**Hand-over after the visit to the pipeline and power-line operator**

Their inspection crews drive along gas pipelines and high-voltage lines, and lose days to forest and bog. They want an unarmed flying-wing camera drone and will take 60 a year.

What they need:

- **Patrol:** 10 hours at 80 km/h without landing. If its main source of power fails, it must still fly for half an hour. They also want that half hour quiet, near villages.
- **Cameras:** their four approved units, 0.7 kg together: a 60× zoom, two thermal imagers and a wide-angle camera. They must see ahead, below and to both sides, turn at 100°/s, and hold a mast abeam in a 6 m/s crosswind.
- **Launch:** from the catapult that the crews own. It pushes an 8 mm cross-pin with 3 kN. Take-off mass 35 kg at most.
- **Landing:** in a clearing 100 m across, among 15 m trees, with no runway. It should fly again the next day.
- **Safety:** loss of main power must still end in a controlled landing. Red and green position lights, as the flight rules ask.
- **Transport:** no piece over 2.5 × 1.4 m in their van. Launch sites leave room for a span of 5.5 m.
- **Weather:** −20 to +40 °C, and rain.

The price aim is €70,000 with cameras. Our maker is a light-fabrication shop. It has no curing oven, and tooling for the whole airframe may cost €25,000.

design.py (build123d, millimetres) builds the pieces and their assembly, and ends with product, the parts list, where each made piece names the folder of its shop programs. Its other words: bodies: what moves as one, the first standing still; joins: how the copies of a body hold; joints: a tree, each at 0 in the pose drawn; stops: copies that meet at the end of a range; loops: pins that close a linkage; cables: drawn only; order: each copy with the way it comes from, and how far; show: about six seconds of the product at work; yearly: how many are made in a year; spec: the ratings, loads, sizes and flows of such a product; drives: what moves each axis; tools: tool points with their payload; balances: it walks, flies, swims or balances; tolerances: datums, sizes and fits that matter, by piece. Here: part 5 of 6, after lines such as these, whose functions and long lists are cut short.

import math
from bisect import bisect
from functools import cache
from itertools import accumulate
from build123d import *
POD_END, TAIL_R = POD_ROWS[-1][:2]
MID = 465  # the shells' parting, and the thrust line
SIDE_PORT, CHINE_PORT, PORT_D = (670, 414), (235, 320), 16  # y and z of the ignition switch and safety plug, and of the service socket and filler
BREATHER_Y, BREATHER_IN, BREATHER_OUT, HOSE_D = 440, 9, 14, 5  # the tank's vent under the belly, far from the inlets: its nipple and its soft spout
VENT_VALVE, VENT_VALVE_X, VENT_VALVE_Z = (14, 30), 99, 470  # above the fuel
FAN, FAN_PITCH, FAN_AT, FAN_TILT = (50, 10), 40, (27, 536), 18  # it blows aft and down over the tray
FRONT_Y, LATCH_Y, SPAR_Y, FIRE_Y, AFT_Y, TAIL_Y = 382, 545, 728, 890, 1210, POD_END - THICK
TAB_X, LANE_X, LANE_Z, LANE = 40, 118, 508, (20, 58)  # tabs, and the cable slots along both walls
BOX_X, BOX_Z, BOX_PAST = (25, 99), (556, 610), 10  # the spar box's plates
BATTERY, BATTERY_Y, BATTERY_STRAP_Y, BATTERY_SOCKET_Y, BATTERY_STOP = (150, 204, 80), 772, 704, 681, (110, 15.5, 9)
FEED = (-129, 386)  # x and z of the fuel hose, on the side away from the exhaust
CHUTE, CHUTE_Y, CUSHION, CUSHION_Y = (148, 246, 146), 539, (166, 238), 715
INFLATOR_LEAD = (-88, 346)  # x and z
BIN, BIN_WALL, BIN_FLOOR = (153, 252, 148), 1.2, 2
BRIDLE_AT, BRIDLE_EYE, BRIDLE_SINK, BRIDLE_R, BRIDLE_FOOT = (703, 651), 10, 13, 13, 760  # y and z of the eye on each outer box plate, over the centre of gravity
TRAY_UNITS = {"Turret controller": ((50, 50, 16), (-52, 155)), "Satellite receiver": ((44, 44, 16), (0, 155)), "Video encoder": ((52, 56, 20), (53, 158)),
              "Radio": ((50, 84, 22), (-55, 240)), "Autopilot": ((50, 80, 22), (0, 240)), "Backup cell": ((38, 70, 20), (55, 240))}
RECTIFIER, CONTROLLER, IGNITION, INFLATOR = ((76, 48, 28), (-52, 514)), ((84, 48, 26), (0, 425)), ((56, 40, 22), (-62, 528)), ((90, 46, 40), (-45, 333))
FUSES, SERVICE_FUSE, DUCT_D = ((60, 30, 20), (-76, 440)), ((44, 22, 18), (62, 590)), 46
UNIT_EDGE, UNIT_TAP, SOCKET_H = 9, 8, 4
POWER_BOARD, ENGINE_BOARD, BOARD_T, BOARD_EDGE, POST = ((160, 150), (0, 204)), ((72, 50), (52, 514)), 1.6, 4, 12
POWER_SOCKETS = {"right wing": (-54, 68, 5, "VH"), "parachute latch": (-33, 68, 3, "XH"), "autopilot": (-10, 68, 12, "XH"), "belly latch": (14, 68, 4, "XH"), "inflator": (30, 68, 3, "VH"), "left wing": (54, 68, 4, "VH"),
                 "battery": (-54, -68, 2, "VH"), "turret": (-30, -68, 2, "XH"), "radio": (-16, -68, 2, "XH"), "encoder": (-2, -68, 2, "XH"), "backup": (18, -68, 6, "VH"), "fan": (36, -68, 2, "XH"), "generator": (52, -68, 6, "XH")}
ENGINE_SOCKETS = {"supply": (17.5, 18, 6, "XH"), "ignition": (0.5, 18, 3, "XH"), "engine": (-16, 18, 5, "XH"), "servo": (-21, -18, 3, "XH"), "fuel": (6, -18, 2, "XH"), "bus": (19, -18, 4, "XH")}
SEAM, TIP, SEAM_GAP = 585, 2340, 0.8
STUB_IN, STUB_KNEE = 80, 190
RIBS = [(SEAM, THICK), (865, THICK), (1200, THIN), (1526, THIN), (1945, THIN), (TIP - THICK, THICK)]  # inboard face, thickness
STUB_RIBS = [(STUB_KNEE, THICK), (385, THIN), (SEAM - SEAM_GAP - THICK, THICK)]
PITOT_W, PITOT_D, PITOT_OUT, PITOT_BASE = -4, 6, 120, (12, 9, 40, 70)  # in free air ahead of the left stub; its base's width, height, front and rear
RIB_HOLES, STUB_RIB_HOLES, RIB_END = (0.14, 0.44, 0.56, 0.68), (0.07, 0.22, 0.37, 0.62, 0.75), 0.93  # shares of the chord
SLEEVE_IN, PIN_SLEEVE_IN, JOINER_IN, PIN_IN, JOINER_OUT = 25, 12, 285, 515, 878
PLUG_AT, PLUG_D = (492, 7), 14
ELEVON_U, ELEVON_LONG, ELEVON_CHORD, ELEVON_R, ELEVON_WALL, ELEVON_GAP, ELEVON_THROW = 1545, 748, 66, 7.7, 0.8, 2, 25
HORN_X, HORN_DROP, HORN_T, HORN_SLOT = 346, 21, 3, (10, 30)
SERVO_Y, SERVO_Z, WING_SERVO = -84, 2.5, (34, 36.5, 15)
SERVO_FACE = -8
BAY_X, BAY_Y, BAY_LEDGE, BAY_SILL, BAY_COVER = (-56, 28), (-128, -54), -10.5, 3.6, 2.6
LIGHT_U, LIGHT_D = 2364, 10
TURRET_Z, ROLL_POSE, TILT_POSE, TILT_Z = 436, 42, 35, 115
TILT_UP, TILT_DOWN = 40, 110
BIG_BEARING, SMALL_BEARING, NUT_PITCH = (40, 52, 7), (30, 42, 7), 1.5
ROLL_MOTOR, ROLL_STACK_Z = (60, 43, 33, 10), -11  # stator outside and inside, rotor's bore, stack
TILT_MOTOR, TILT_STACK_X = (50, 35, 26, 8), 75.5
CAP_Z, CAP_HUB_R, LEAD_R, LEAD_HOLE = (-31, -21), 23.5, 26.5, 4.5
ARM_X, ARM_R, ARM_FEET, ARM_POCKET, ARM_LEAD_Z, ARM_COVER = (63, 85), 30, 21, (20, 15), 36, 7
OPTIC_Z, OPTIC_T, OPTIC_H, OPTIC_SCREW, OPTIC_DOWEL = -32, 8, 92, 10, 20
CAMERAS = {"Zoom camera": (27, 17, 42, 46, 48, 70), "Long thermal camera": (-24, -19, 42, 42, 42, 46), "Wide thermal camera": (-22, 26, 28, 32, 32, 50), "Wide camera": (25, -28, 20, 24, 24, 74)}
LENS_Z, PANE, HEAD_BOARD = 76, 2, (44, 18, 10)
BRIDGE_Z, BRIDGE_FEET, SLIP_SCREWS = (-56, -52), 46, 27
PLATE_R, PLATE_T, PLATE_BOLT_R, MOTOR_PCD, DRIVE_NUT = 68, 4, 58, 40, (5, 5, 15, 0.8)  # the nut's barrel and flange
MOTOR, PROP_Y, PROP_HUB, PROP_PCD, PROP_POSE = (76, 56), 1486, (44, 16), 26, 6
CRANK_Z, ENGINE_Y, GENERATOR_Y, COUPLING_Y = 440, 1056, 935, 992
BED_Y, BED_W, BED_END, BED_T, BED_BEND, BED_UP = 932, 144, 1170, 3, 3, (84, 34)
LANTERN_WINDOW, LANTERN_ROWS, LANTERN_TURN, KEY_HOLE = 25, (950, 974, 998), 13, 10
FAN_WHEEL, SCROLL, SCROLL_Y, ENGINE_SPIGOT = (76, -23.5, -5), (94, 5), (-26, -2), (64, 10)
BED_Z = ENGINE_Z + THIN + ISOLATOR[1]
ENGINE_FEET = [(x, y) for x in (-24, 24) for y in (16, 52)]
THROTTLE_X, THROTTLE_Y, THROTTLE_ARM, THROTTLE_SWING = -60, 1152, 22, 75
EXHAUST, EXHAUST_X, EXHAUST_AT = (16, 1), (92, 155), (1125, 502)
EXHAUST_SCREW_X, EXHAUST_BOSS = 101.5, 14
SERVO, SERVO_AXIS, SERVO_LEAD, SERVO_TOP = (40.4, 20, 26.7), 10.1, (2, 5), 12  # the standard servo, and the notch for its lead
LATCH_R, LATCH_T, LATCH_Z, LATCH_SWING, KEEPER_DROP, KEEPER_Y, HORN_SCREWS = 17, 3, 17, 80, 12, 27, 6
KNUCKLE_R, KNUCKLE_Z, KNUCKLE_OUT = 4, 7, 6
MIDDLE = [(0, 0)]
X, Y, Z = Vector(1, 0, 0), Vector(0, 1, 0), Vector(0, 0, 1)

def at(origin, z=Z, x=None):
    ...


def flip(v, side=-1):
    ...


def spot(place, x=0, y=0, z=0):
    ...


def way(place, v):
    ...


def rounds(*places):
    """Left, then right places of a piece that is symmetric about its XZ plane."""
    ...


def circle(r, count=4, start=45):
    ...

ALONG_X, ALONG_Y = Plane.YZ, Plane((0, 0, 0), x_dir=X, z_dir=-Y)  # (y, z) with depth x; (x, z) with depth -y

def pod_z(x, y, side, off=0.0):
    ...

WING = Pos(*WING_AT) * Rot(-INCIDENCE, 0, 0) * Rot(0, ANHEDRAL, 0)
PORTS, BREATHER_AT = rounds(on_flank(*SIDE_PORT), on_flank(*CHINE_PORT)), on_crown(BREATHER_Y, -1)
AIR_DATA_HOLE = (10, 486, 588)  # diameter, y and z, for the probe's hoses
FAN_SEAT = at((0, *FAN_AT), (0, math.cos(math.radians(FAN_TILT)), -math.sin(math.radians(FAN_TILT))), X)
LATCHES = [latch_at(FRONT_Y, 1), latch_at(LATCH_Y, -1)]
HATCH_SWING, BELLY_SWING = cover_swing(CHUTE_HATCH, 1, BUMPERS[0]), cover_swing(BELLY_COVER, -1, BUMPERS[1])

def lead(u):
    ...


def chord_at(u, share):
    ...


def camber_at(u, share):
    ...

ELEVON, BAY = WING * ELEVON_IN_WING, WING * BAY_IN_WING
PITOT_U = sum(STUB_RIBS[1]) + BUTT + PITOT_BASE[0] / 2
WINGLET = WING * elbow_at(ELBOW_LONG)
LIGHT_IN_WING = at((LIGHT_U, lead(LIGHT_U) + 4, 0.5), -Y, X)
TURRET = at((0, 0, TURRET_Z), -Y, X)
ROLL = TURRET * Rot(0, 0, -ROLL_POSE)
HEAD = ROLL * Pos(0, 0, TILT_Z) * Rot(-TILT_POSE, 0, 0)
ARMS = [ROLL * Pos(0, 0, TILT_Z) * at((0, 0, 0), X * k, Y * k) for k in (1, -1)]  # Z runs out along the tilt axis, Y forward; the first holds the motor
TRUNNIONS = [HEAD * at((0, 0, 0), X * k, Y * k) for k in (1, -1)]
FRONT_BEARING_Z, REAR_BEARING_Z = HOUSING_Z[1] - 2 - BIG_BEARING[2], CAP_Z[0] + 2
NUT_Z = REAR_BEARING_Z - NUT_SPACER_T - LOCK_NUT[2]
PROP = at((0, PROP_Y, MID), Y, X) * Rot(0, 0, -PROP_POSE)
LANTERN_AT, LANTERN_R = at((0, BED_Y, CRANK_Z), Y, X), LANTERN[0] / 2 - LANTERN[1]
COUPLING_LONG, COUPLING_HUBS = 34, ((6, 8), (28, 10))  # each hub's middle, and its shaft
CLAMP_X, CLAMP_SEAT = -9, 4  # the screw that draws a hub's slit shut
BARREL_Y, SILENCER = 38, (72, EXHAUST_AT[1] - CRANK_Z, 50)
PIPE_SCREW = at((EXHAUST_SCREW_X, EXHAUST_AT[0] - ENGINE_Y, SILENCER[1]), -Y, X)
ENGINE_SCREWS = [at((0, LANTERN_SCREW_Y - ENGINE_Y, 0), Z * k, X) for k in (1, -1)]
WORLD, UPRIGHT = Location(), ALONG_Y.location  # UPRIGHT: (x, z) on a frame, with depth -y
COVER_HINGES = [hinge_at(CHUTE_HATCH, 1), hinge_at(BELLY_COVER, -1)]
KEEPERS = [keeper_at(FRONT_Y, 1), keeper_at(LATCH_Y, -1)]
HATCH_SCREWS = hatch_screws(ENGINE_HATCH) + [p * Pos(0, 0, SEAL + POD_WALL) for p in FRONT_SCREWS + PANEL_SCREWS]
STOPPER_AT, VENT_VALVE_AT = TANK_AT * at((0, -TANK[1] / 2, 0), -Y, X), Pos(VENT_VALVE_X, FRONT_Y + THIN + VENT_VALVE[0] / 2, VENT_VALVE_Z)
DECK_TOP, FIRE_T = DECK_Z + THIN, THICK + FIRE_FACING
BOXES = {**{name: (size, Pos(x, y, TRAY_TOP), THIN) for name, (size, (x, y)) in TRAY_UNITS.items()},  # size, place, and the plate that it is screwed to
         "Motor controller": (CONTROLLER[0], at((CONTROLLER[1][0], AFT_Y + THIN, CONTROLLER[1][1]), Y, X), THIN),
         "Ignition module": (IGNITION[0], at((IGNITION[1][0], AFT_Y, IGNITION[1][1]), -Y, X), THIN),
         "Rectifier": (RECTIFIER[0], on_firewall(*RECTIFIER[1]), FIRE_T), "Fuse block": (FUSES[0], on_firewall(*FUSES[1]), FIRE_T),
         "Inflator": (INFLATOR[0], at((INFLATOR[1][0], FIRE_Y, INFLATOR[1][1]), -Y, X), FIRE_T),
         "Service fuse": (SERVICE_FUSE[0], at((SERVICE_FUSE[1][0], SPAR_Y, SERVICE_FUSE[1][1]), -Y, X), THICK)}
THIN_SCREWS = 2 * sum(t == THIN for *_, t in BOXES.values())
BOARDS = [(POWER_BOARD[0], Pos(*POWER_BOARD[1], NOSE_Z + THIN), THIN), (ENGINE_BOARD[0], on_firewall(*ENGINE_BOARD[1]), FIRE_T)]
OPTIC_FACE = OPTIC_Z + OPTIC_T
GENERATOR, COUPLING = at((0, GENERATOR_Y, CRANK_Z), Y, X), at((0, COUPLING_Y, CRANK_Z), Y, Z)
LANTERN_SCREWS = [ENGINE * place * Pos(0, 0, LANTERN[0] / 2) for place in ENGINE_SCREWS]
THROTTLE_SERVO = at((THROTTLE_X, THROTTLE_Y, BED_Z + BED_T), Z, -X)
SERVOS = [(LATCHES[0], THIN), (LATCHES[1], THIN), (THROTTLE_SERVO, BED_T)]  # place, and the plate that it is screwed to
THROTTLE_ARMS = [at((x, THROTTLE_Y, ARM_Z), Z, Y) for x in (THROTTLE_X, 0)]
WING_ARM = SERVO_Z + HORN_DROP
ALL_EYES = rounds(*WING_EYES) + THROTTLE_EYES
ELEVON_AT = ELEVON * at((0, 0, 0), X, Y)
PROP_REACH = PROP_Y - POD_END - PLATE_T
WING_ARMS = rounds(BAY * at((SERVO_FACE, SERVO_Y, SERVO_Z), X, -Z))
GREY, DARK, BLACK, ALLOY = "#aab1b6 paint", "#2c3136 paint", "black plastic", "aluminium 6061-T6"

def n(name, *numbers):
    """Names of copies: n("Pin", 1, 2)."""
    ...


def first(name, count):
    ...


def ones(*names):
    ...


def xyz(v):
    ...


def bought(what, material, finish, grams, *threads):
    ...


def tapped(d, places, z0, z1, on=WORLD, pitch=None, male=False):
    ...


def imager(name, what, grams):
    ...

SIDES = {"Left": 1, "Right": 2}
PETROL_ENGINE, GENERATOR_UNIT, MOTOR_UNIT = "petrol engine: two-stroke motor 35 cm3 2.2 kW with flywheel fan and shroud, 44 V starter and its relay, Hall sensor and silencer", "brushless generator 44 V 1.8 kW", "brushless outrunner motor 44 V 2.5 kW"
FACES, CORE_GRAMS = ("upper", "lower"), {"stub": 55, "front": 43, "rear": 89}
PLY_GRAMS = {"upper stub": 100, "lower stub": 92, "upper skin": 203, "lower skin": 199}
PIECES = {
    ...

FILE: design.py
    **imager("Zoom camera", "block camera with 60x zoom 12 V 4 W", 270),
    **imager("Long thermal camera", "thermal imager 640 x 512 with 50 mm lens 2 W", 240),
    **imager("Wide thermal camera", "thermal imager 640 x 512 with 19 mm lens 2 W", 110),
    **imager("Wide camera", "wide-angle camera 1 W", 70),
    "Camera hub": bought("camera hub with inertial sensor 12 V", "FR4", "green plastic", 15),
    "Zoom window": bought("optical window 42 x 2", "glass", "#1b2a33 glass", 7),
    "Long thermal window": bought("germanium window 42 x 2", "glass", "#c4ccd0 glass", 15),
    "Wide thermal window": bought("germanium window 28 x 2", "glass", "#4a5560 glass", 7),
    "Wide window": bought("optical window 20 x 2", "glass", "#1b2a33 glass", 2),
    "Motor stator": bought(MOTOR_UNIT, "steel", DARK, 400, tapped(4, circle(MOTOR_PCD / 2), 0, 8)),
    "Motor bell": bought(MOTOR_UNIT, "aluminium", DARK, 280, tapped(4, circle(PROP_PCD / 2), PROP_REACH - 12, PROP_REACH)),
    "Propeller": bought("carbon pusher propeller 24 x 12 inch", "carbon fibre", "#2c3136 plastic", 130),
    "Generator stator": bought(GENERATOR_UNIT, "steel", DARK, 480, tapped(4, circle(MOTOR_PCD / 2), 0, 8)),
    "Generator bell": bought(GENERATOR_UNIT, "aluminium", DARK, 290),
    "Coupling": bought("elastic coupling 8 to 10 with keyed clamp hubs and fan", "steel", "steel", 130, tapped(4, [(CLAMP_X, z) for z, _ in COUPLING_HUBS], 0.6, 12, ALONG_Y.location)),
    "Engine": bought(PETROL_ENGINE, "aluminium", "aluminium", 1490, tapped(4, ENGINE_FEET, BED_Z + BED_T - CRANK_Z, BED_Z + BED_T - CRANK_Z + 10),
                     *(tapped(3, MIDDLE, ENGINE_SPIGOT[0] / 2, LANTERN_R, place) for place in ENGINE_SCREWS)),
    "Crankshaft": bought(PETROL_ENGINE, "steel", "steel", 330),
    "Silencer": bought(PETROL_ENGINE, "stainless steel", "stainless steel", 220, tapped(4, MIDDLE, EXHAUST[0] / 2, EXHAUST_BOSS, PIPE_SCREW)),
    "Throttle lever": bought(PETROL_ENGINE, "steel", "zinc steel", 8, tapped(3, [(THROTTLE_ARM, 0)], 2, 5)),
    "Wing socket": bought("floating blind-mate connector 6 ways 5 A, socket", "PA6", BLACK, 6),
    "Wing plug": bought("floating blind-mate connector 6 ways 5 A, plug", "PA6", BLACK, 6),
    "Red light": bought("navigation LED 7.4 V 1 W red", "PC", "red plastic", 3),
    "Green light": bought("navigation LED 7.4 V 1 W green", "PC", "green plastic", 3)}
PIECES["Roll shaft"]["threads"] = tapped(SMALL_BEARING[0], MIDDLE, NUT_Z - 1, REAR_BEARING_Z, pitch=NUT_PITCH, male=True)

CAMERA_COPIES, WINDOW_COPIES = ones(*CAMERAS), ones(*(name.replace("camera", "window") for name in CAMERAS))
BODIES = {
    "airframe": [],
    "fork": ones("Roll shaft", "Front spacer", "Rear spacer", "Nut spacer", "Lock nut", "Drive pin", "Big bearing inner", "Small bearing inner", "Roll rotor", "Roll encoder ring", "Slip ring rotor", "Fork plate", "Drum", "Tilt stator", "Tilt encoder reader")
    + n("Small bearing outer", 2, 3) + [c for name, count in (("Fork screw", 4), ("Drum screw", 2), ("Fork arm", 2), ("Arm screw", 4), ("Arm dowel", 2), ("Arm cover", 2), ("Arm gasket", 2), ("Arm plug", 2), ("Arm cover screw", 8)) for c in first(name, count)],
    "head": ones("Optical frame", "Camera hub", "Head front", "Head rear", "Tilt rotor", "Tilt encoder ring", "Trim weight", "Desiccant", "Head vent") + CAMERA_COPIES + WINDOW_COPIES + n("Small bearing inner", 2, 3)
    + first("Trunnion", 2) + first("Tilt spacer", 2) + first("Trunnion screw", 4) + first("Trunnion dowel", 4) + first("Camera screw", 8) + first("Head screw", 8)
    + first("Trim post", 2) + first("Trim washer", 2) + first("Trim screw", 2) + first("Hub seal", 2) + first("Head gasket", 2),
    "propeller": ones("Motor bell", "Propeller", "Spinner") + first("Propeller screw", 4),
    "crank": ones("Crankshaft", "Coupling", "Generator bell") + first("Coupling screw", 2)}
JOINTS, LOOPS, STOPS = [], [], []


def hinge(name, on, moves, place, axis=Z, **more):
    JOINTS.append({"name": name, "type": "hinge", "on": on, "moves": moves, "at": xyz(spot(place)), "axis": xyz(way(place, axis)), **more})


def linkage(name, k, arm, arm_copy, swing, lever, lever_copies, rod_copy, throw):
    """A servo's arm, its rod with two ball ends, and the lever that it works."""
    near, far = 2 * k - 1, 2 * k
    BODIES[f"{name} arm"] = [arm_copy, *n("Rod ball", near), *n("Link screw", near)]
    BODIES[f"{name} rod"] = [rod_copy, *n("Rod end", near, far), *n("Jam nut", near, far)]
    BODIES[name] = [*lever_copies, *n("Rod ball", far), *n("Link screw", far)]
    hinge(f"{name} servo", "airframe", f"{name} arm", arm, range=swing)
    hinge(f"{name} rod", f"{name} arm", f"{name} rod", ALL_EYES[near - 1])
    hinge(name, "airframe", name, lever, range=throw)
    LOOPS.append({"between": [f"{name} rod", name], "at": xyz(spot(ALL_EYES[far - 1])), "axis": xyz(way(lever, Z))})


hinge("roll", "airframe", "fork", TURRET)
hinge("tilt", "fork", "head", HEAD, X, range=[TILT_POSE - TILT_UP, TILT_POSE + TILT_DOWN])
hinge("propeller", "airframe", "propeller", PROP, -Z)
hinge("engine", "airframe", "crank", GENERATOR)
SERVO_THROW = int(math.degrees(math.asin(HORN_DROP / WING_ARM * math.sin(math.radians(ELEVON_THROW)))) * 10) / 10

for side, k in SIDES.items():
    linkage(f"{side.lower()} elevon", k, WING_ARMS[k - 1], f"Wing servo arm-{k}", [-SERVO_THROW, SERVO_THROW], rounds(ELEVON_AT)[k - 1], n("Elevon", k) + n("Horn", k), f"Pushrod-{k}", [-ELEVON_THROW, ELEVON_THROW])
HALF_THROTTLE = [-THROTTLE_SWING / 2, THROTTLE_SWING / 2]
linkage("throttle", 3, THROTTLE_ARMS[0], "Throttle arm-1", HALF_THROTTLE, THROTTLE_ARMS[1], n("Throttle lever"), "Throttle rod-1", HALF_THROTTLE)
for k, (latch, cover, stiffener, swing) in enumerate((("parachute latch", "Parachute hatch", "Hatch core", HATCH_SWING), ("belly latch", "Belly cover", "Belly core", BELLY_SWING)), 1):
    # Once its latch is open, the pilot chute's spring or the swelling cushion pushes the cover open; the cushion then spreads under the belly's, and holds it on its bumper
    BODIES[latch] = n("Servo disc", k) + n("Latch hook", k) + n("Latch screw", 2 * k - 1, 2 * k)
    BODIES[cover.lower()] = ones(cover, stiffener) + n("Hinge leaf", k) + n("Keeper", k) + n("Keeper pin", k)
    hinge(latch, "airframe", latch, LATCHES[k - 1], range=[0, LATCH_SWING])
    hinge(cover.lower(), "airframe", cover.lower(), COVER_HINGES[k - 1] * Pos(0, 0, KNUCKLE_Z), X, range=[0, swing], after={latch: LATCH_SWING}, holds_by=[f"Latch hook-{k}", f"Keeper pin-{k}"])
    STOPS.append({"joint": cover.lower(), "at": swing, "between": [f"{cover}-1", f"Hatch bumper-{k}"]})


def drive(joint, fixed, moving, rated, peak, speed):
    return {"joint": joint, "by": [fixed, moving], "rated": rated, "peak": peak, "speed": speed}


# The turret's peaks are what its controller's 6 A give; the motors would bear more
DRIVES = [drive("roll", "Roll stator-1", "Roll rotor-1", 0.45, 0.55, 120), drive("tilt", "Tilt stator-1", "Tilt rotor-1", 0.25, 0.3, 120),
          drive("propeller", "Motor stator-1", "Motor bell-1", 3, 5, 36000), drive("engine", "Engine-1", "Crankshaft-1", 2, 2.6, 48000),
          *(drive(f"{side.lower()} elevon servo", f"Wing servo-{k}", f"Wing servo arm-{k}", 0.9, 3.1, 600) for side, k in SIDES.items()),
          drive("throttle servo", "Servo-3", "Throttle arm-1", 0.6, 2, 400),
          drive("parachute latch", "Servo-1", "Servo disc-1", 0.6, 2, 400), drive("belly latch", "Servo-2", "Servo disc-2", 0.6, 2, 400)]


def joined(how, one, *others):
    """Names without a number are the first copy."""
    full = lambda name: name if name[-1].isdigit() else f"{name}-1"
    return [[full(one), full(other), how] for other in others]


INNER_RIBS = ["Stub root rib", "Stub middle rib", "Stub end rib"]
OUTER_RIBS = ["Root rib", "Joiner rib", "Middle rib", "Elevon rib", "Servo rib", "Tip rib"]
BOX_PLATES = first("Inner box plate", 2) + first("Outer box plate", 2)
BEARERS = first("Floor bearer", 2) + n("Spar bearer")
JOINS = [
    *joined("glue", "Nose floor", "Nose frame", "Front frame"),
    *joined("glue", "Tank floor", "Front frame", "Latch frame", "Spar frame", "Firewall", "Lower sandwich", *first("Keel", 2), *first("Bay keel", 2), *BEARERS),
    *(j for keel in first("Bay keel", 2) for j in joined("glue", keel, "Latch frame", "Firewall", "Lower sandwich", *BEARERS)), *joined("glue", "Spar bearer", "Lower sandwich"),
    *(j for keel in first("Keel", 2) for j in joined("glue", keel, "Front frame", "Latch frame", "Lower sandwich")),
    *joined("glue", "Parachute deck", "Front frame", "Spar frame", "Firewall", "Battery stop", *first("Deck rail", 2), *first("Bin nut", 4)),
    *joined("glue", "Firewall", "Firewall facing", "Left inlet", "Right inlet"), *joined("glue", "Front frame", "Vent valve"), *joined("glue", "Nose frame", "Nose seal", "Fan duct"),
    *joined("glue", "Engine floor", "Firewall", "Aft frame"),
    *joined("glue", "Spar frame", *BOX_PLATES), *joined("glue", "Firewall", *BOX_PLATES), *joined("glue", "Centre tube", *BOX_PLATES, *first("Sleeve", 2)),
    *joined("glue", "Tail frame", *first("Tail nut", 4)),
    *joined("glue", "Lower sandwich", "Nose frame", "Front frame", "Latch frame", "Spar frame", "Firewall", "Aft frame", "Tail frame", "Upper sandwich", "Left inlet", "Right inlet"),
    *joined("glue", "Lower shell", "Lower sandwich", "Upper shell", "Belly seal", "Panel seal", "Hinge base-2"),  # each face is keyed and primed, and takes the wet cloth over its whole inside
    *joined("glue", "Lower shell", "Ignition switch", "Service socket", "Safety plug"),  # bedded in sealant and held by their own nuts
    *joined("press", "Lower sandwich", "Tank vent", "Filler grommet"), *joined("press", "Filler grommet", "Fuel filler"),
    *joined("glue", "Lower sandwich", *n("Nut plate", *range(7, 13))), *joined("glue", "Engine panel", "Hatch bumper-2"), *joined("glue", "Outlet duct", "Engine hatch", "Outlet seal"),
    *joined("glue", "Upper sandwich", "Nose frame", "Front frame", "Spar frame", "Firewall", "Aft frame", "Tail frame", "Left inlet", "Right inlet", "Engine ledge", "Heat shield", *first("Nut plate", 6)),
    *joined("glue", "Upper shell", "Upper sandwich", "Hatch seal", "Hinge base-1", "Front seal", "Hatch bumper"), *joined("glue", "Engine ledge", *first("Hatch tab", 2)),
    *joined("glue", "Parachute hatch", "Hatch core", "Hinge leaf-1", "Keeper-1"), *joined("glue", "Belly cover", "Belly core", "Hinge leaf-2", "Keeper-2"),
    *joined("glue", "Hood", "Brow"), *joined("glue", "Stub middle rib-1", "Pitot probe"),
    *joined("tie", "Battery strap", "Battery", "Parachute deck"),  # all three straps close by hook and loop
    *joined("tie", "Tank", *first("Tank strap", 2)), *joined("tie", "Tank floor", *first("Tank strap", 2)),
    *joined("press", "Tank", "Tank stopper"),  # its own screw swells it
    *joined("rests", "Parachute", "Parachute bin"),
    *joined("glue", "Cushion", "Tank floor"),
    *joined("glue", "Roll housing", "Big bearing outer"), *joined("press", "Optical frame", *first("Trunnion dowel", 4)), *joined("press", "Roll shaft", "Big bearing inner", "Small bearing inner-1", "Drive pin"),
    *joined("glue", "Roll housing", "Roll stator"), *joined("glue", "Roll shaft", "Roll rotor", "Roll encoder ring"), *joined("glue", "Encoder bridge", "Roll encoder reader"),
    *joined("glue", "Fork arm-1", "Tilt stator"), *joined("glue", "Trunnion-1", "Tilt rotor"), *joined("glue", "Fork arm-2", "Tilt encoder reader"), *joined("glue", "Trunnion-2", "Tilt encoder ring"),
    *joined("glue", "Optical frame", "Camera hub", "Desiccant"), *joined("glue", "Head front", *WINDOW_COPIES, *first("Head gasket", 2)), *joined("glue", "Head rear", "Head vent"),
    *joined("glue", "Left elbow", "Red light"), *joined("glue", "Right elbow", "Green light")]
for side, k in SIDES.items():
    own = lambda *names: [f"{name}-{k}" for name in names]
    JOINS += [
        *joined("glue", f"Keeper-{k}", f"Keeper pin-{k}"), *joined("glue", f"Hinge base-{k}", f"Hinge pin-{k}"), *joined("glue", f"{side} inlet", f"Inlet screen-{k}"),
        *joined("glue", f"Fork arm-{k}", f"Small bearing outer-{k + 1}", *own("Arm gasket", "Arm plug")), *joined("press", f"Fork arm-{k}", f"Arm dowel-{k}"), *joined("press", f"Trunnion-{k}", f"Small bearing inner-{k + 1}"),
        *(j for run in ("front", "rear") for j in joined("glue", f"{side} {run} strip", "Lower sandwich", "Upper sandwich")),
        *joined("glue", f"Sleeve-{k}", *own(*INNER_RIBS), *n("Joiner bush", 2 * k - 1, 2 * k)),
        *joined("glue", f"Pin sleeve-{k}", *own("Inner box plate", "Outer box plate", *INNER_RIBS, "Lock block")),
        *joined("glue", f"Root yoke-{k}", *own("Root rib", "Spar web", "Joiner", "Incidence pin")),
        *(j for part in PLY_GRAMS for j in joined("glue", f"{side} {part}", f"{side} {part} ply")),
        *(j for face in FACES for j in joined("glue", f"{side} {face} stub core", f"{side} {face} stub ply", f"Stub middle rib-{k}")),
        *(j for face in FACES for panel in ("front", "rear") for j in joined("glue", f"{side} {face} {panel} core", f"{side} {face} skin ply", *own(*OUTER_RIBS[1:-1]))),
        *(j for tape, part in (("stub", "stub"), ("wing", "skin")) for j in joined("glue", f"{side} {tape} tape", f"{side} upper {part}", f"{side} lower {part}")),
        *joined("glue", f"{side} root fillet", "Upper shell", f"{side} upper stub", f"{side} lower stub"),
        *joined("glue", f"Stub end rib-{k}", f"Wing socket-{k}"), *joined("glue", f"Root rib-{k}", *own("Wing plug", "Joiner", "Incidence pin")), *joined("glue", f"Joiner rib-{k}", *own("Joiner", "Incidence pin")),
        *(j for face in FACES for j in joined("glue", f"{side} {face} stub ply", *own(*INNER_RIBS[::2]))),
        *(j for face, cap in (("lower", 2 * k - 1), ("upper", 2 * k)) for j in joined("glue", f"{side} {face} skin ply", *own("Root rib", "Tip rib", "Rear spar"), f"Spar cap-{cap}")),
        *(j for part in ("stub", "skin", "stub ply", "skin ply") for j in joined("glue", f"{side} upper {part}", f"{side} lower {part}")),
        *joined("glue", f"Spar web-{k}", *own(*OUTER_RIBS), *n("Spar cap", 2 * k - 1, 2 * k)),
        *joined("glue", f"Rear spar-{k}", *n("Hinge bracket", 3 * k - 2, 3 * k - 1, 3 * k)), *joined("glue", f"Hinge wire-{k}", f"Hinge bracket-{3 * k}"),
        *joined("glue", f"Elevon-{k}", f"Horn-{k}"), *joined("glue", f"{side} lower skin ply", f"{side} servo frame"),
        *joined("glue", f"Tip rib-{k}", f"{side} elbow", *n("Elbow pin", 2 * k - 1, 2 * k)),
        *joined("glue", f"Winglet-{k}", *n("Winglet pin", 2 * k - 1, 2 * k)), *joined("press", f"Winglet-{k}", f"Winglet insert-{k}")]  # the knurled insert is pressed in hot


def put(copies, toward=None, travel=40, place=WORLD):
    """One step; toward is the way the copies come from, in the frame of place."""
    copies = [copies] if isinstance(copies, str) else copies
    step = {"put": [c if c[0] == "@" or c[-1].isdigit() else f"{c}-1" for c in copies]}
    return step if toward is None else {**step, "from": xyz(way(place, Vector(toward).normalized())), "travel": travel}


def moves(copy, place, *path):
    return {**put(copy), "path": [xyz(way(place, move)) for move in path]}


def group(name, *steps):
    return {"group": name, "steps": list(steps)}


def link_group(name, k, rod_copy):
    near, far = 2 * k - 1, 2 * k
    return group(name, put(rod_copy), *(put(n("Jam nut", e), -X, 15, ALL_EYES[e - 1]) for e in (near, far)),
                 *(put(n("Rod end", e) + n("Rod ball", e), -X, 15, ALL_EYES[e - 1]) for e in (near, far)))


def screwed_box(name):
    k, place = 2 * list(BOXES).index(name), BOXES[name][1]
    screws = n("Box screw", k + 1, k + 2) if k < THIN_SCREWS else n("Firewall screw", k - THIN_SCREWS + 1, k - THIN_SCREWS + 2)
    return [put(name, Z, 30, place), put(screws, -Z, 14, place)]


def posted_board(name, k, screws, travel=20):
    """The posts' two steps, then the board's."""
    four, place = lambda what: n(what, *range(4 * k - 3, 4 * k + 1)), BOARDS[k - 1][1]
    return [put(four("Board post"), Z, 10, place), put(screws, -Z, 14, place), put(name, Z, travel, place), put(four("Board screw"), Z, 10, place)]


def screwed_servo(k, output, place):
    four = lambda what: n(what, *range(4 * k - 3, 4 * k + 1))
    return [put([f"Servo-{k}", output], Z, 35, place), put(four("Servo screw"), Z, 16, place), put(four("Servo nut"), -Z, 10, place)]


def bearing(k):
    return n("Small bearing outer", k) + n("Small bearing inner", k)


def turret_order():
    head = [put("Optical frame"), put(CAMERA_COPIES, Z, 30, HEAD), put(first("Camera screw", 8), -Z, 16, HEAD), put(["Camera hub", "Desiccant"], -Z, 20, HEAD),
            put(first("Trim post", 2), -Z, 10, HEAD), put("Trim weight", -Z, 10, HEAD), put(first("Trim washer", 2), -Z, 5, HEAD), put(first("Trim screw", 2), -Z, 18, HEAD)]
    for k, place in enumerate(TRUNNIONS, 1):
        head += [put(n("Trunnion dowel", 2 * k - 1, 2 * k), Z, 10, place), put(f"Trunnion-{k}", Z, 20, place), put(n("Trunnion screw", 2 * k - 1, 2 * k), Z, 14, place), put(f"Hub seal-{k}", Z, 25, place)]
    head += [put("@front shell", Z, 90, HEAD), put("@rear shell", -Z, 70, HEAD), put(WINDOW_COPIES, Z, 10, HEAD)]
    for k, (place, unit_pair) in enumerate(zip(ARMS, (["Tilt stator", "Tilt rotor"], ["Tilt encoder reader", "Tilt encoder ring"])), 1):
        head += [put(n("Head screw", *range(4 * k - 3, 4 * k + 1)), Z, 10, place), put(f"Fork arm-{k}", Z, 30, place), put(bearing(k + 1), Z, 30, place), put(f"Tilt spacer-{k}", Z, 20, place), put(unit_pair, Z, 25, place), put(f"Arm dowel-{k}", -Z, 15, ROLL)]
    rear = lambda copies, travel=70: put(copies, -Z, travel, ROLL)
    return [group("front shell", put("Head front"), put(first("Head gasket", 2), -Z, 10, HEAD)), group("rear shell", put("Head rear"), put("Head vent", -X, 10, HEAD)),
            group("head", *head), group("housing", put("Roll housing"), put("Turret ring", Z, 20, ROLL), put(first("Ring screw", 4), Z, 12, ROLL)),
            group("turret", put("Roll shaft"), put("Drive pin", -Y, 12, ROLL), put("Fork plate", Z, 10, ROLL), put(first("Fork screw", 4), Z, 14, ROLL), put("Drum", Z, 30, ROLL), rear(first("Drum screw", 2), 20),
                  put("@head", Z, 30, ROLL), rear(first("Arm screw", 4), 20),
                  *(s for k, place in enumerate(ARMS, 1) for s in ({**put(f"Arm plug-{k}"), "in_place": "poured"}, put(f"Arm gasket-{k}", Z, 10, place), put(f"Arm cover-{k}", Z, 15, place), put(n("Arm cover screw", *range(4 * k - 3, 4 * k + 1)), Z, 14, place))),
                  rear("@housing", 80), rear(["Big bearing outer", "Big bearing inner"]), rear("Front spacer"), rear(["Roll stator", "Roll rotor"]), rear("Rear spacer"), rear(bearing(1)),
                  rear("Wave spring"), rear("Roll cap"), rear(first("Cap screw", 4), 14), rear("Nut spacer", 25), rear("Lock nut", 25), rear(["Roll encoder reader", "Roll encoder ring"], 12))]


def pod_order():
    tied = lambda name, count: {"put": first(name, count), "in_place": "tied"}
    power_board = posted_board("Power board", 1, first("Post screw", 4), 300)
    outboard = lambda k: flip(way(WING, X), 3 - 2 * k)
    steps = [
        *turret_order(),
        group("tray", put("Avionics tray"), *(s for name in TRAY_UNITS for s in screwed_box(name))),
        link_group("throttle link", 3, "Throttle rod"),
        group("generator", put(["Generator stator", "Generator bell"]), put("Coupling", Y, 25), put("Coupling screw-1", X, 22), put("Lantern", -Y, 110)),
        group("ladder", put(first("Floor bearer", 2)), *(put(f"Bay keel-{k}", flip(X, 3 - 2 * k), 20) for k in (1, 2)), put("Spar bearer", Z, 50)),
        group("generator set", put("Engine bed"), put(first("Isolator", 4), -Z), put(first("Isolator nut", 4), Z, 20), put("@generator", Z, 90), put(first("Generator screw", 4), -Y, 14), *screwed_servo(3, "Throttle arm", THROTTLE_SERVO)),
        group("spar box", put("Centre tube"), *(put(f"{plate} box plate-{k}", outboard(k), 110) for plate in ("Inner", "Outer") for k in (1, 2))),
        group("firewall", put("Firewall"), put("Firewall facing", Y, 20), *(s for name in ("Rectifier", "Fuse block", "Inflator") for s in screwed_box(name)), *posted_board("Generator board", 2, n("Firewall screw", 9, 10, 11, 12))),
        group("deck", put("Parachute deck"), put(first("Deck rail", 2), Z, 20), put(first("Bin nut", 4), -Z, 12), put("Battery stop", Z, 20)),
        group("skeleton", put("Nose frame"), put("Nose seal", -Y, 10), put(first("Turret damper", 4), Y, 20), put(first("Damper washer", 4), -Y, 8), put(first("Damper front nut", 4), -Y, 8), put("Damped plate", Y, 20), put(first("Damper rear nut", 4), Y, 12),
              put("@turret", -Y, 70), put(first("Plate screw", 4), Y, 18), put("Encoder bridge", Y, 35), put(first("Bridge screw", 2), Y, 10), put(["Slip ring body", "Slip ring rotor"], Y, 25), put(first("Slip ring screw", 2), Y, 10),
              put("Hood", Z, 80), put(first("Hood screw", 3), Y, 18), put("Brow", Z, 60), put("Fan duct", Y, 20), put("Fan", Z, 15, FAN_SEAT), put(first("Fan screw", 4), Z, 20, FAN_SEAT),
              put("Nose floor", Y, 20), put("Front frame", Y, 20), put("Vent valve", Y, 20), put("Tank floor", Y, 20), put("Latch frame", -Z, 20), put(first("Keel", 2), -Z, 80), put("@ladder", Y, 20), put("@deck", Y, 20), put("Tank", Y, 460), put("Spar frame", Z, 180), *screwed_box("Service fuse"),
              put("@firewall", Y, 60), put("Tank stopper", -Y, 20), put("@spar box", Z, 100), put("Engine floor", Y, 20), put("Aft frame", Y, 20), tied("Tank strap", 2),
              put(first("Tray post", 4), Z), put(n("Tray screw", 1, 2, 3, 4), -Z, 14), *power_board[:2],
              *(s for k, place in enumerate(LATCHES, 1) for s in (*screwed_servo(k, f"Servo disc-{k}", place), put(f"Latch hook-{k}", Y, 10), put(n("Latch screw", 2 * k - 1, 2 * k), Y, 10))),
              put(first("Launch hook", 2), -Z, 50), *(put(n(name, 3 * k - 2, 3 * k - 1, 3 * k), flip(X, 3 - 2 * k), 16) for name in ("Hook washer", "Hook screw") for k in (1, 2)),
              put("@generator set", Z, 260), put(first("Isolator washer", 4), -Z, 20), put(n("Isolator nut", 5, 6, 7, 8), -Z, 20),
              *(s for name in ("Ignition module", "Motor controller") for s in screwed_box(name)),
              *(put([f"{side} front strip", f"{side} rear strip"], flip(X, 3 - 2 * k), 20) for side, k in SIDES.items())),
        group("tail", put("Tail frame"), put(first("Tail nut", 4), -Y, 12)),
        group("motor", put("Motor plate"), put(["Motor stator", "Motor bell"], Y), put(n("Motor screw", 1, 2, 3, 4), -Y, 14)),
        group("upper shell", put("Upper shell"), put("Upper sandwich", -Z, 200), put("Engine ledge", -Z, 20), put(first("Hatch tab", 2), -Z, 20), put(first("Nut plate", 6), -Z, 20), put("Heat shield", -X, 20), put(["Front seal", "Hatch bumper"], Z, 20)),
        group("lower shell", put("Lower shell"), put("Lower sandwich", Z, 200), put(n("Nut plate", *range(7, 13)), Z, 20)),
        put("@lower shell"), put("@skeleton", Z, 220), put("@tail", Z, 100), put("@upper shell", Z, 200),
        # What wears or is serviced goes into the closed pod, and comes out the same way
        moves("Battery", WORLD, (0, 0, 1.5), (0, -BATTERY[1], 0), (0, 0, 200)), tied("Battery strap", 1), put("Parachute bin", Z, 200), put(first("Bin screw", 4), Z, 14),
        *power_board[2:], put("@tray", Z, 190), put(n("Tray screw", 5, 6, 7, 8), Z, 14),
        moves(["Engine", "Silencer", "Crankshaft", "Throttle lever"], WORLD, (0, 17, 0), (0, 0, 20), (0, 3, 0), (-23.5, 0, 25), (0, 0, 45), (0, -20, 0), (0, 0, 160)),
        *(put(f"Lantern screw-{k}", Z, 12, place) for k, place in enumerate(LANTERN_SCREWS, 1)), put(first("Engine screw", 4), -Z, 14), moves("Coupling screw-2", WORLD, (60, 0, 0), (0, 0, 200)),
        *(moves(copies, WORLD, (0, 0, 140), (0, -20, 0), (0, 0, 80)) for copies in ("@throttle link", n("Link screw", 5, 6))),
        put("@motor", Y, 20), put(first("Tail screw", 4), Y, 20),
        put("Filler grommet", Z, 10, PORTS[3]), *(put(name, Z, 25, place) for name, place in zip(("Ignition switch", "Service socket", "Safety plug", "Fuel filler"), PORTS)), put("Tank vent", Z, 15, BREATHER_AT),
        put("Tail cowl", Y, 120), put(first("Cowl screw", 2), Y, 60)]
    for side, k in SIDES.items():
        steps += [group(f"{side} duct", put(f"{side} inlet"), put(f"Inlet screen-{k}", Y, 20)), put(f"@{side} duct", flip(X, 3 - 2 * k), 50)]
    return steps


def wing_order(side, k):
    wing, bay, elevon, tip = (rounds(place)[k - 1] for place in (WING * at((0, 0, 0), X, -Z), BAY * at((0, 0, 0), X, -Z), ELEVON_AT, WINGLET * at((0, 0, 0), X, -Z)))
    out, up, aft = way(wing, Z), -way(wing, X), flip(way(WING, Y), 3 - 2 * k)
    own, two = lambda *names: [f"{name}-{k}" for name in names], lambda name: n(name, 2 * k - 1, 2 * k)
    cores = lambda face: [f"{side} {face} {panel} core" for panel in ("front", "rear")]
    return [
        group(f"{side} sleeve", put(own("Sleeve")), put(f"Joiner bush-{2 * k - 1}", out, 320), put(f"Joiner bush-{2 * k}", out, 25)),
        put(f"@{side} sleeve", out, 200), put(own("Pin sleeve"), out, 200), put(own("Stub root rib"), out, 410), put(own("Stub middle rib"), out, 220), put(own("Lock block"), out, 90), put(own("Stub end rib"), out, 20), put(own("Wing socket"), out, 25),
        *(group(f"{side} {face} stub", put(f"{side} {face} stub"), put(f"{side} {face} stub ply", inside, 70), put(f"{side} {face} stub core", inside, 20)) for face, inside in zip(FACES, (-up, up))),
        moves(f"@{side} lower stub", WORLD, out * 8 - up * 10, out * 40 - up * 50), *[moves("Pitot probe", WORLD, aft * (PITOT_OUT + 10), up * 60)] * (side == "Left"),
        put(f"@{side} upper stub", up + out * 0.3, 60), put(f"{side} stub tape", -aft, PITOT_OUT + 20), {**put(f"{side} root fillet"), "in_place": "poured"},
        group(f"{side} upper skin", put(f"{side} upper skin"), put(f"{side} upper skin ply", -up, 50), put(cores("upper"), -up, 20)),
        group(f"{side} elevon", put(own("Elevon")), put(own("Horn"), -X, 25, bay * Rot(0, 0, 180))),
        link_group(f"{side} link", k, f"Pushrod-{k}"),
        group(f"{side} servo", put(own("Wing servo", "Wing servo arm")), put(f"@{side} link", Z, 12, bay), put(f"Link screw-{2 * k - 1}", Z, 14, bay),
              moves(f"{side} servo cover", WORLD, -aft * 0.5, -up * 40), put(two("Wing servo screw"), up, 14)),
        group(f"{side} winglet", put(own("Winglet")), put(own("Winglet insert"), -Z, 10, tip), put(two("Winglet pin"), -Z, 12, tip)),
        group(f"{side} wing", put(f"{side} lower skin"), put(f"{side} lower skin ply", up), put(cores("lower"), up), put(f"{side} servo frame", up), put(f"Spar cap-{2 * k - 1}", up), put(own("Spar web", "Rear spar"), up), put(own(*OUTER_RIBS), up, 80), put(own("Root yoke"), up, 80),
              put(own("Joiner", "Incidence pin"), -out, 300), put(own("Wing plug"), -out, 20), put(f"Spar cap-{2 * k}", up, 20), put(f"@{side} upper skin", up, 60), put(f"{side} wing tape", -aft, 30),
              put(n("Hinge bracket", 3 * k - 2, 3 * k - 1, 3 * k), X, 25, elevon), put(f"@{side} servo", -up, 40), put(n("Bay screw", *range(4 * k - 3, 4 * k + 1)), -up, 14),
              put(two("Elbow pin"), out, 16), put(f"{side} elbow", out, 20), put(f"@{side} elevon", X, 30, elevon), put(own("Hinge wire"), Z, 900, elevon), put(f"Link screw-{2 * k}", Z, 14, bay),
              put("Red light" if k == 1 else "Green light", -aft, 25), put(f"@{side} winglet", Z, 20, tip), put(own("Winglet screw"), -Z, 100, tip)),
        put(f"@{side} wing", out, 320), put(own("Lock screw"), -up, 25)]


def cover_order(k, cover, stiffener, seal, packed):
    out, pin = Z * (3 - 2 * k), COVER_HINGES[k - 1]
    return [put(seal, out, 20), put(packed, out, 170), group(cover, put(cover), put(f"Keeper-{k}", -out, 20), put(f"Keeper pin-{k}", -Y, 15, KEEPERS[k - 1]), put(stiffener, -out, 30), put(f"Hinge leaf-{k}", out, 20)),
            moves(f"@{cover}", KEEPERS[k - 1], (0, 7, 0), (0, 0, 50)), moves(f"Hinge base-{k}", pin, (0, -12, 0), (0, 0, 20)), put(f"Hinge pin-{k}", X, 45)]


ORDER = [*pod_order(), *(s for side, k in SIDES.items() for s in wing_order(side, k)),
         put("Tail pipe", X, 70), moves("Pipe screw", WORLD, (0, -12, 0), (0, 0, 45), (-30, 0, 0), (0, 0, 90)),
         group("engine hatch", put("Engine hatch"), put("Outlet duct", -Z, 20), put("Outlet seal", -Z, 20)), put("Front hatch", Z, 20), put("@engine hatch", Z, 70),
         *cover_order(1, "Parachute hatch", "Hatch core", "Hatch seal", "Parachute"), *cover_order(2, "Belly cover", "Belly core", "Belly seal", "Cushion"),
         group("engine panel", put("Engine panel"), put("Hatch bumper-2", -Z, 20)), put("Panel seal", -Z, 20), put("@engine panel", -Z, 30),
         *(put(f"Hatch {part}-{k}", Z, 15, place) for k, place in enumerate(HATCH_SCREWS, 1) for part in ("washer", "screw")),
         put("Propeller", Y, 20), put("Spinner", Y, 20), put(first("Propeller screw", 4), Y, 45)]


def cable(d, finish, *route):
    """Straight runs with bends of 3.4 diameters; a name in the route is the body that carries the points after it."""
    points, body = [], "airframe"
    for item in route:
        if isinstance(item, str):
            body = item
        else:
            points.append((body, Vector(item)))
    runs = [(b[1] - a[1]).normalized() for a, b in zip(points, points[1:])]
    marks = [(*points[0], runs[0])]
    for (body, p), before, after in zip(points[1:], runs, runs[1:]):
        back = 3.4 * d * math.tan(math.radians(before.get_angle(after)) / 2)
        marks += [(body, p - before * back, before), (body, p + after * back, after)] if back > 0.5 else [(body, p, after)]
    return {"d": d, "finish": finish, "through": [[body, xyz(p), xyz(v)] for body, p, v in (*marks, (*points[-1], runs[-1]))]}


def box_socket(name, x=0, out=0):
    size, place, _ = BOXES[name]
    return spot(place, x, 0, size[2] + SOCKET_H + out)


def board_socket(name, out=0):
    k, sockets = (0, POWER_SOCKETS) if name in POWER_SOCKETS else (1, ENGINE_SOCKETS)
    return spot(BOARDS[k][1], *sockets[name][:2], POST + BOARD_T + out)


def rise(p, z):
    """A socket, and the point over it at z."""
    return p, Vector(p.X, p.Y, z)


def jumper(d, finish, a, b, z):
    return cable(d, finish, *rise(a, z), *rise(b, z)[::-1])


def to_tray(d, finish, name, unit_socket, beside, z0, z1):
    """From the power board under the tray, round its edge at beside, to a unit on it."""
    return cable(d, finish, *rise(board_socket(name), z0), (*beside, z0), (*beside, z1), *rise(unit_socket, z1)[::-1])


def from_battery(x, z, lane_x, lane_z, y=BATTERY_SOCKET_Y):
    """Up from a socket of the battery, and over its side down to a lane."""
    return [*rise(Vector(x, y, DECK_TOP + BATTERY[2] + SOCKET_H), z), (lane_x, y, z), (lane_x, y, lane_z)]


def lane(k, z, *ys):
    return [(k * LANE_X, y, z) for y in ys]


def servo_lead(k, out=0):
    """Where the lead leaves a standard servo."""
    return spot(SERVOS[k - 1][0], SERVO_AXIS + out, 0, -21)


def wing_cables(side, k):
    wing = lambda u, v, w: flip(spot(WING, u, v, w), k)
    bay = lambda x, y, z: flip(spot(BAY, x, y, z), k)
    hole = lambda rib, share, up=0: [wing(u, chord_at(RIBS[rib][0], share) + 1, camber_at(RIBS[rib][0], share) + up) for u in (RIBS[rib][0] - 8, RIBS[rib][0] + 14)]
    start = lambda up: [wing(SEAM + 14, PLUG_AT[0], PLUG_AT[1] + up), wing(JOINER_OUT + 20, PLUG_AT[0], PLUG_AT[1] + up), *hole(2, RIB_HOLES[2], up), *hole(3, RIB_HOLES[2], up)]
    wall, servo_end, light = wing(114, *PLUG_AT), SERVO_FACE - WING_SERVO[0], spot(LIGHT_IN_WING, z=-12)
    return [cable(4, WIRE_BLACK, *rise(board_socket(f"{side} wing"), 440), (k * 54, 312, 440), (k * LANE_X, 330, 440), *lane(k, 529, 330, wall.Y - 30), (wall.X, wall.Y, 540), wall, wing(SEAM - SEAM_GAP - 16, *PLUG_AT)),
            cable(3, WIRE_BLACK, *start(-1.5), bay(servo_end - 60, SERVO_Y - 8, SERVO_Z), bay(servo_end, SERVO_Y - 8, SERVO_Z)),
            cable(2, WIRE_RED, *start(1.5), bay(-70, BAY_Y[0], 4), bay(20, BAY_Y[0], 4), *hole(4, RIB_HOLES[1]), *hole(5, RIB_HOLES[2])[:1],
                  wing(LIGHT_U, chord_at(TIP, RIB_HOLES[2]), camber_at(TIP, RIB_HOLES[2])), wing(*light))]


def air_data_hose(k):
    """Total (1) or static (-1) pressure, through the left stub's ribs to the autopilot."""
    wing = lambda u, v, w: spot(WING, u, v, w + 2.1 * k)
    v, w = zip(*((chord_at(u + t / 2, RIB_HOLES[0]), camber_at(u + t / 2, RIB_HOLES[0])) for u, t in STUB_RIBS[:2]))
    _, y, z = AIR_DATA_HOLE
    return cable(4, "clear", wing(PITOT_U, lead(PITOT_U) + PITOT_BASE[3], PITOT_W), wing(PITOT_U, v[1] + 3, w[1]), wing(STUB_KNEE + 15, v[0], w[0]),
                 *((x, along, high + 2.1 * k) for x, along, high in ((155, y, z), (100, y, z), (95, 415, 570), (62, FRONT_Y - 4, 560))), *rise(box_socket("Autopilot", 15.5 + 2.2 * k), 548 + 2.1 * k)[::-1])


def turret_cables():
    roll, head, base = (lambda *p, place=place: spot(place, *p) for place in (ROLL, HEAD, TURRET))
    controller = lambda x, z: rise(box_socket("Turret controller", x), z)[::-1]
    to_arm = lambda k, y, x: ["fork", roll(3 * k, y, BRIDGE_Z[0] + 14), roll(3 * k, y, ARM_LEAD_Z - 0.5), roll(k * x, y, ARM_LEAD_Z - 0.5)]
    rim, hub = TILT_Z - TILT_MOTOR[0] / 2, OPTIC_Z - HEAD_BOARD[2]
    return [cable(3, WIRE_RED, base(0, LEAD_R, ROLL_STACK_Z - 4), base(0, LEAD_R, -62), (-70, 95, 512), *controller(-15, 512)),
            cable(2, WIRE_BLACK, base(-15.5, 15.5, BRIDGE_Z[1] + 1.5), base(-45, 45, BRIDGE_Z[1] + 1.5), (-63, 100, 506), *controller(-8, 506)),
            cable(5, WIRE_BLACK, base(0, 0, BRIDGE_Z[0] - 26), base(0, 0, BRIDGE_Z[0] - 46), (-30, 99, 520), *controller(0, 520)),
            cable(3, WIRE_RED, *to_arm(1, 0, 80), roll(80, 0, rim)),
            cable(2, WIRE_BLACK, *to_arm(-1, 2, 77.5), roll(-77.5, 2, rim)),
            cable(3, WIRE_BLACK, *to_arm(-1, -1.5, 82), roll(-82, -1.5, 60), roll(-87, 0, 85), roll(-87, 0, TILT_Z), roll(-72, 0, TILT_Z),
                  "head", head(-62, 0, 0), head(-49, 0, 0), head(-49, 0, hub + 4), head(-HEAD_BOARD[0] / 2, 0, hub + 4)),
            *(cable(2, WIRE_BLACK, "head", head(x / 2, y / 5, hub), head(x / 2, y / 5, hub - 9), head(x, y, hub - 9), head(x, y, OPTIC_FACE)) for x, y, *_ in CAMERAS.values())]

# Supply rails, and what hangs on them:
#   44 V bus, 80 A peak: battery. It reaches the motor controller (80 A, with brake) through the safety plug, and is fed by the service socket (through a 10 A fuse and a diode beside the battery, so that the socket is dead) and by generator and rectifier (40 A, 8 W lost).
#     The fuse block guards the rectifier's lead (50 A), the starter (20 A) and the generator board's voltage tap (1 A). The battery's 10 A output feeds the power board.
#     The two heavy circuits have a lead out and a lead back, side by side and 400 or more behind the compass; all other cables have several cores.
#   The power board has six converters of 5 A and one of 10 A, each behind a fuse of its own:
#   12 V A: turret controller, which drives roll and tilt motors (24 W together, 6 A a phase) and reads both encoders; through the slip ring (three ways a phase) also the camera hub and cameras (10 W).
#   12 V B: radio and video encoder (1.7 A), the fan that cools them (0.1 A; 3 l/s carry 30 W off with 8 K), and the backup pack's float charger (6.9 V, 0.25 A at most).
#   7.4 V left and 7.4 V right: an elevon servo (4.4 A at stall) and its tip light each.
#   7.4 V pilot: autopilot and receiver (0.6 A), and behind a branch fuse the parachute latch (2 A).
#   7.4 V engine, by branch fuses: generator board (1.5 A), and at a landing the belly latch (2 A).
#   7.4 V cushion, from the converter of 10 A: the inflator (8.1 A), once the belly latch is open.
#     From the generator board: throttle servo, ignition module, Hall sensor, level sensor, the rectifier's current sensor and, by a transistor, the starter's relay.
#   The 6.6 V backup pack stands behind all five 7.4 V rails, each through its own fuse and diode: without the bus the aircraft still glides, opens its parachute and fills its cushion.
#     The inflator then draws 9.7 A and the rest 2.4 A of the pack's 15 A, for the elevons rest under the parachute. The pack's plug has two ways for each pole.
#     The autopilot reads the pack's voltage and thermistor, holds the charger off in frost and for the check before a launch, and refuses the launch under 6.5 V.
#   The autopilot commands servos and inflator through the power board, and the motor controller by a lead of its own. The generator board tells it speed, voltage, current and fuel.
# Stop circuit: pulling the safety plug cuts the propeller motor. The ignition switch has three positions: all off; battery and backup pack on, with the ignition grounded; run.
# Cables are laced in two looms and tied to each frame that they pass; the ties are left off
RETURN_X, OUTER_X = LANE_X - 6.3, LANE_X + 6
WIRE_RED, WIRE_BLACK, HOSE = "red rubber", "black rubber", "#d9c36a rubber"
SWITCH_END, SERVICE_END = (spot(port, z=-16) for port in PORTS[:2])
PLUG_TOP = spot(PORTS[2], z=-12) + Z * PORT_D / 2
FILLER_BARB = spot(PORTS[3], z=-12) + Y * PORT_D / 2
NIPPLE = lambda x: (spot(STOPPER_AT, x, 0, 12), spot(STOPPER_AT, x, 0, 31))
VALVE_END = lambda z: spot(VENT_VALVE_AT, z=z)
CABLES = [
    cable(6, WIRE_RED, *from_battery(-54, 582, -OUTER_X, 530, BATTERY_SOCKET_Y - 4), PLUG_TOP - Y * 3.5 + Z * 30, PLUG_TOP - Y * 3.5),
    cable(6, WIRE_RED, PLUG_TOP + Y * 3.5, PLUG_TOP + Y * 3.5 + Z * 30, *lane(-1, 499, SIDE_PORT[0] + 4, 1010), (-74, 1170, 482), (-74, 1280, 482), box_socket("Motor controller", -25, 36), box_socket("Motor controller", -25)),
    cable(6, WIRE_BLACK, *from_battery(-46, 589, -RETURN_X, 499, BATTERY_SOCKET_Y + 3), (-RETURN_X, 1010, 499), (-67, 1170, 482), (-67, 1286, 482), box_socket("Motor controller", -14, 42), box_socket("Motor controller", -14)),
    cable(9, WIRE_BLACK, box_socket("Motor controller", 25), box_socket("Motor controller", 25, 30), (0, 1340, MID - 32), (0, POD_END + PLATE_T, MID - 32)),
    cable(7, WIRE_BLACK, *(spot(LANTERN_AT * Rot(0, 0, LANTERN_TURN + 240), r, 0, 9.8) for r in (MOTOR[0] / 2 - 3, 72)), (6, 1004, 514), box_socket("Rectifier", -4, 76), box_socket("Rectifier", -4)),
    cable(7, WIRE_BLACK, box_socket("Rectifier", -26), box_socket("Rectifier", -26, 26), box_socket("Fuse block", -2, 34), box_socket("Fuse block", -2)),
    cable(5, WIRE_RED, *from_battery(-34, 597, -LANE_X, 510), (-LANE_X, 940, 510), box_socket("Fuse block", -21, 20), box_socket("Fuse block", -21)),
    cable(5, WIRE_BLACK, *from_battery(-24, 603, -RETURN_X, 510, BATTERY_SOCKET_Y + 4), (-RETURN_X, 948, 510), box_socket("Fuse block", -13, 28), box_socket("Fuse block", -13)),
    cable(5, WIRE_RED, box_socket("Fuse block", 14), box_socket("Fuse block", 14, 80), *((x, ENGINE_Y + y, CRANK_Z + 8) for x, y in ((-82, -20), (-82, 24), (-59, 24)))),
    cable(2, WIRE_BLACK, *from_battery(57, 575, OUTER_X, SIDE_PORT[1]), SWITCH_END + Y * 4),
    cable(2, WIRE_BLACK, SWITCH_END - Y * 4, (OUTER_X, SIDE_PORT[0] - 4, SIDE_PORT[1]), *((OUTER_X, y, 519) for y in (SIDE_PORT[0] - 4, 262)), *rise(box_socket("Backup cell", 10), 519)[::-1]),
    cable(5, WIRE_RED, *rise(Vector(SERVICE_FUSE[1][0] - 12, BATTERY_SOCKET_Y, DECK_TOP + BATTERY[2] + SOCKET_H), SERVICE_FUSE[1][1]), box_socket("Service fuse", -12)),
    cable(5, WIRE_RED, box_socket("Service fuse", 10), box_socket("Service fuse", 10, 20), *((RETURN_X + 1, BATTERY_SOCKET_Y + 5, z) for z in (SERVICE_FUSE[1][1], 490)), (RETURN_X + 1, 345, 490),
          (96, CHINE_PORT[0], 400), spot(PORTS[1], z=-32), SERVICE_END),
    cable(2, WIRE_RED, *rise(board_socket("fan"), 400), (36, 95, 400), (45, 95, 520), *(spot(FAN_SEAT, x, 0, FAN[1] / 2) for x in (45, FAN[0] / 2))),
    cable(4, WIRE_RED, *from_battery(-10, 609, -LANE_X, 488, BATTERY_SOCKET_Y - 5), (-LANE_X, 345, 488), (-100, 150, 410), *rise(board_socket("battery"), 410)[::-1]),
    to_tray(3, WIRE_RED, "turret", box_socket("Turret controller", 15), (-92, 140), 425, 524),
    to_tray(3, WIRE_RED, "radio", box_socket("Radio", 14), (-92, 215), 435, 514),
    to_tray(3, WIRE_RED, "encoder", box_socket("Video encoder", -14), (92, 140), 435, 524),
    to_tray(4, WIRE_RED, "backup", box_socket("Backup cell"), (92, 215), 425, 528),
    to_tray(4, WIRE_BLACK, "autopilot", box_socket("Autopilot", -10), (-10, 312), 430, 536),
    jumper(4, WIRE_BLACK, box_socket("Autopilot", 4), box_socket("Satellite receiver"), 516),
    jumper(2, WIRE_BLACK, box_socket("Autopilot", -17), box_socket("Radio"), 520),
    jumper(2, WIRE_BLACK, box_socket("Autopilot", -3), box_socket("Turret controller", 8), 530),
    jumper(2, WIRE_BLACK, box_socket("Video encoder"), box_socket("Turret controller", 4), 536),
    jumper(2, WIRE_BLACK, box_socket("Video encoder", 10), box_socket("Radio", -12), 542),
    cable(2, WIRE_BLACK, *rise(box_socket("Autopilot", 9), 556), (-90, 270, 556), *lane(-1, 519, 320, 1010), (-74, 1170, 500), (-74, 1296, 500), box_socket("Motor controller", 0, 52), box_socket("Motor controller")),
    cable(2.5, WIRE_BLACK, *rise(board_socket("parachute latch"), 420), (-32, 315, 420), (-32, 315, 560), servo_lead(1, 22), servo_lead(1)),
    cable(2.5, WIRE_BLACK, *rise(board_socket("belly latch"), 395), (60, 422, 395), (60, 422, 325), servo_lead(2, 25), servo_lead(2)),
    cable(4, WIRE_BLACK, *rise(board_socket("inflator"), 390), (-68, 428, 390), (-68, 428, 340), (-40, 510, 340), (-40, 560, 340), *((INFLATOR_LEAD[0], y, INFLATOR_LEAD[1]) for y in (585, 827)),
          box_socket("Inflator", -37, 7), box_socket("Inflator", -37)),
    cable(3, WIRE_BLACK, *rise(board_socket("generator"), 410), (105, 160, 410), *lane(1, 510, 350, 945), board_socket("supply", 35), board_socket("supply")),
    cable(2, WIRE_RED, board_socket("bus") + X * 2, board_socket("bus", 30) + X * 2, (40, 922, 486), (-40, 922, 486), box_socket("Fuse block", 22, 12), box_socket("Fuse block", 22)),
    cable(2, WIRE_BLACK, board_socket("bus") - X * 2, board_socket("bus", 45) - X * 2, (0, 950, 532), box_socket("Rectifier", 26, 20), box_socket("Rectifier", 26)),
    cable(2, WIRE_BLACK, spot(STOPPER_AT, 0, 11, 3), spot(STOPPER_AT, 0, 11, 22), (OUTER_X, 418, 450), *((OUTER_X, y, 512) for y in (450, 938)), board_socket("fuel", 28), board_socket("fuel")),
    cable(2.5, WIRE_BLACK, board_socket("servo"), board_socket("servo", 100), (-80, 1035, 490), (-104, 1120, 430), (-104, THROTTLE_Y, 406), servo_lead(3, 8), servo_lead(3)),
    cable(3, WIRE_BLACK, board_socket("engine"), board_socket("engine", 92), (-46, 1016, 512), (-46, 1075, 512), (-46, 1075, CRANK_Z + 23)),
    cable(2.5, WIRE_BLACK, board_socket("ignition"), board_socket("ignition", 60), (-56, 1015, 545), (-56, 1130, 545), box_socket("Ignition module", 6, 22), box_socket("Ignition module", 6)),
    cable(3, WIRE_RED, SWITCH_END, (LANE_X, *SIDE_PORT), *lane(1, 499, SIDE_PORT[0], 960), (58, 1000, 556), (-66, 1020, 556), (-66, 1130, 556), box_socket("Ignition module", -4, 18), box_socket("Ignition module", -4)),
    cable(4, WIRE_BLACK, box_socket("Ignition module", 16), box_socket("Ignition module", 16, 25), *((x, ENGINE_Y + BARREL_Y, CRANK_Z + 115) for x in (-46, -7))),
    *wing_cables("left", 1), *wing_cables("right", -1), *turret_cables(),
    # Hoses with a bore of 3: to the carburettor, from the filler, to the vent valve and on to the belly. Then the probe's hoses, and the cushion's duct with a bore of 43, which fills its 200 l in 5 s
    cable(HOSE_D, HOSE, *NIPPLE(-8), (FEED[0], NIPPLE(0)[1].Y, FEED[1]), (FEED[0], 1010, FEED[1]), (-95, 1100, 410), *((x, 1142, CRANK_Z + 7) for x in (-80, -15))),
    cable(HOSE_D, HOSE, *NIPPLE(0), (0, NIPPLE(0)[1].Y, 316), (-30, 350, 316), FILLER_BARB + Y * 40, FILLER_BARB),
    cable(HOSE_D, HOSE, *NIPPLE(8), VALVE_END(NIPPLE(0)[1].Z - VENT_VALVE_Z), VALVE_END(-6)),
    cable(HOSE_D, HOSE, VALVE_END(VENT_VALVE[1] + 6), VALVE_END(56), VALVE_END(56) + Y * 36, VALVE_END(-40) + Y * 36, (30, 424, 385), (30, 424, 345), spot(BREATHER_AT, z=-30), spot(BREATHER_AT, z=-BREATHER_IN)),
    air_data_hose(1), air_data_hose(-1),
    cable(DUCT_D, WIRE_BLACK, box_socket("Inflator"), (INFLATOR[1][0], CUSHION_Y + CUSHION[1] / 2, INFLATOR[1][1])),
    # The bridle's two legs of webbing run from their eyes under the hatch's edge to the pack; pulled taut, they touch no shell
    *(cable(1.5, "white fabric", (k * BOX_X[1], BRIDLE_AT[0], BRIDLE_AT[1]), (k * (BOX_X[1] - 9), BRIDLE_AT[0], BRIDLE_AT[1]),
            *((k * x, y, pod_z(x, y, 1, off)) for x, y, off in ((94, 680, 1), (93, 664, 1), (84, 655, 1), (78, 645, 1), (78, 625, -13))), (k * 50, 605, DECK_TOP + BIN_FLOOR + CHUTE[2])) for k in (1, -1))]
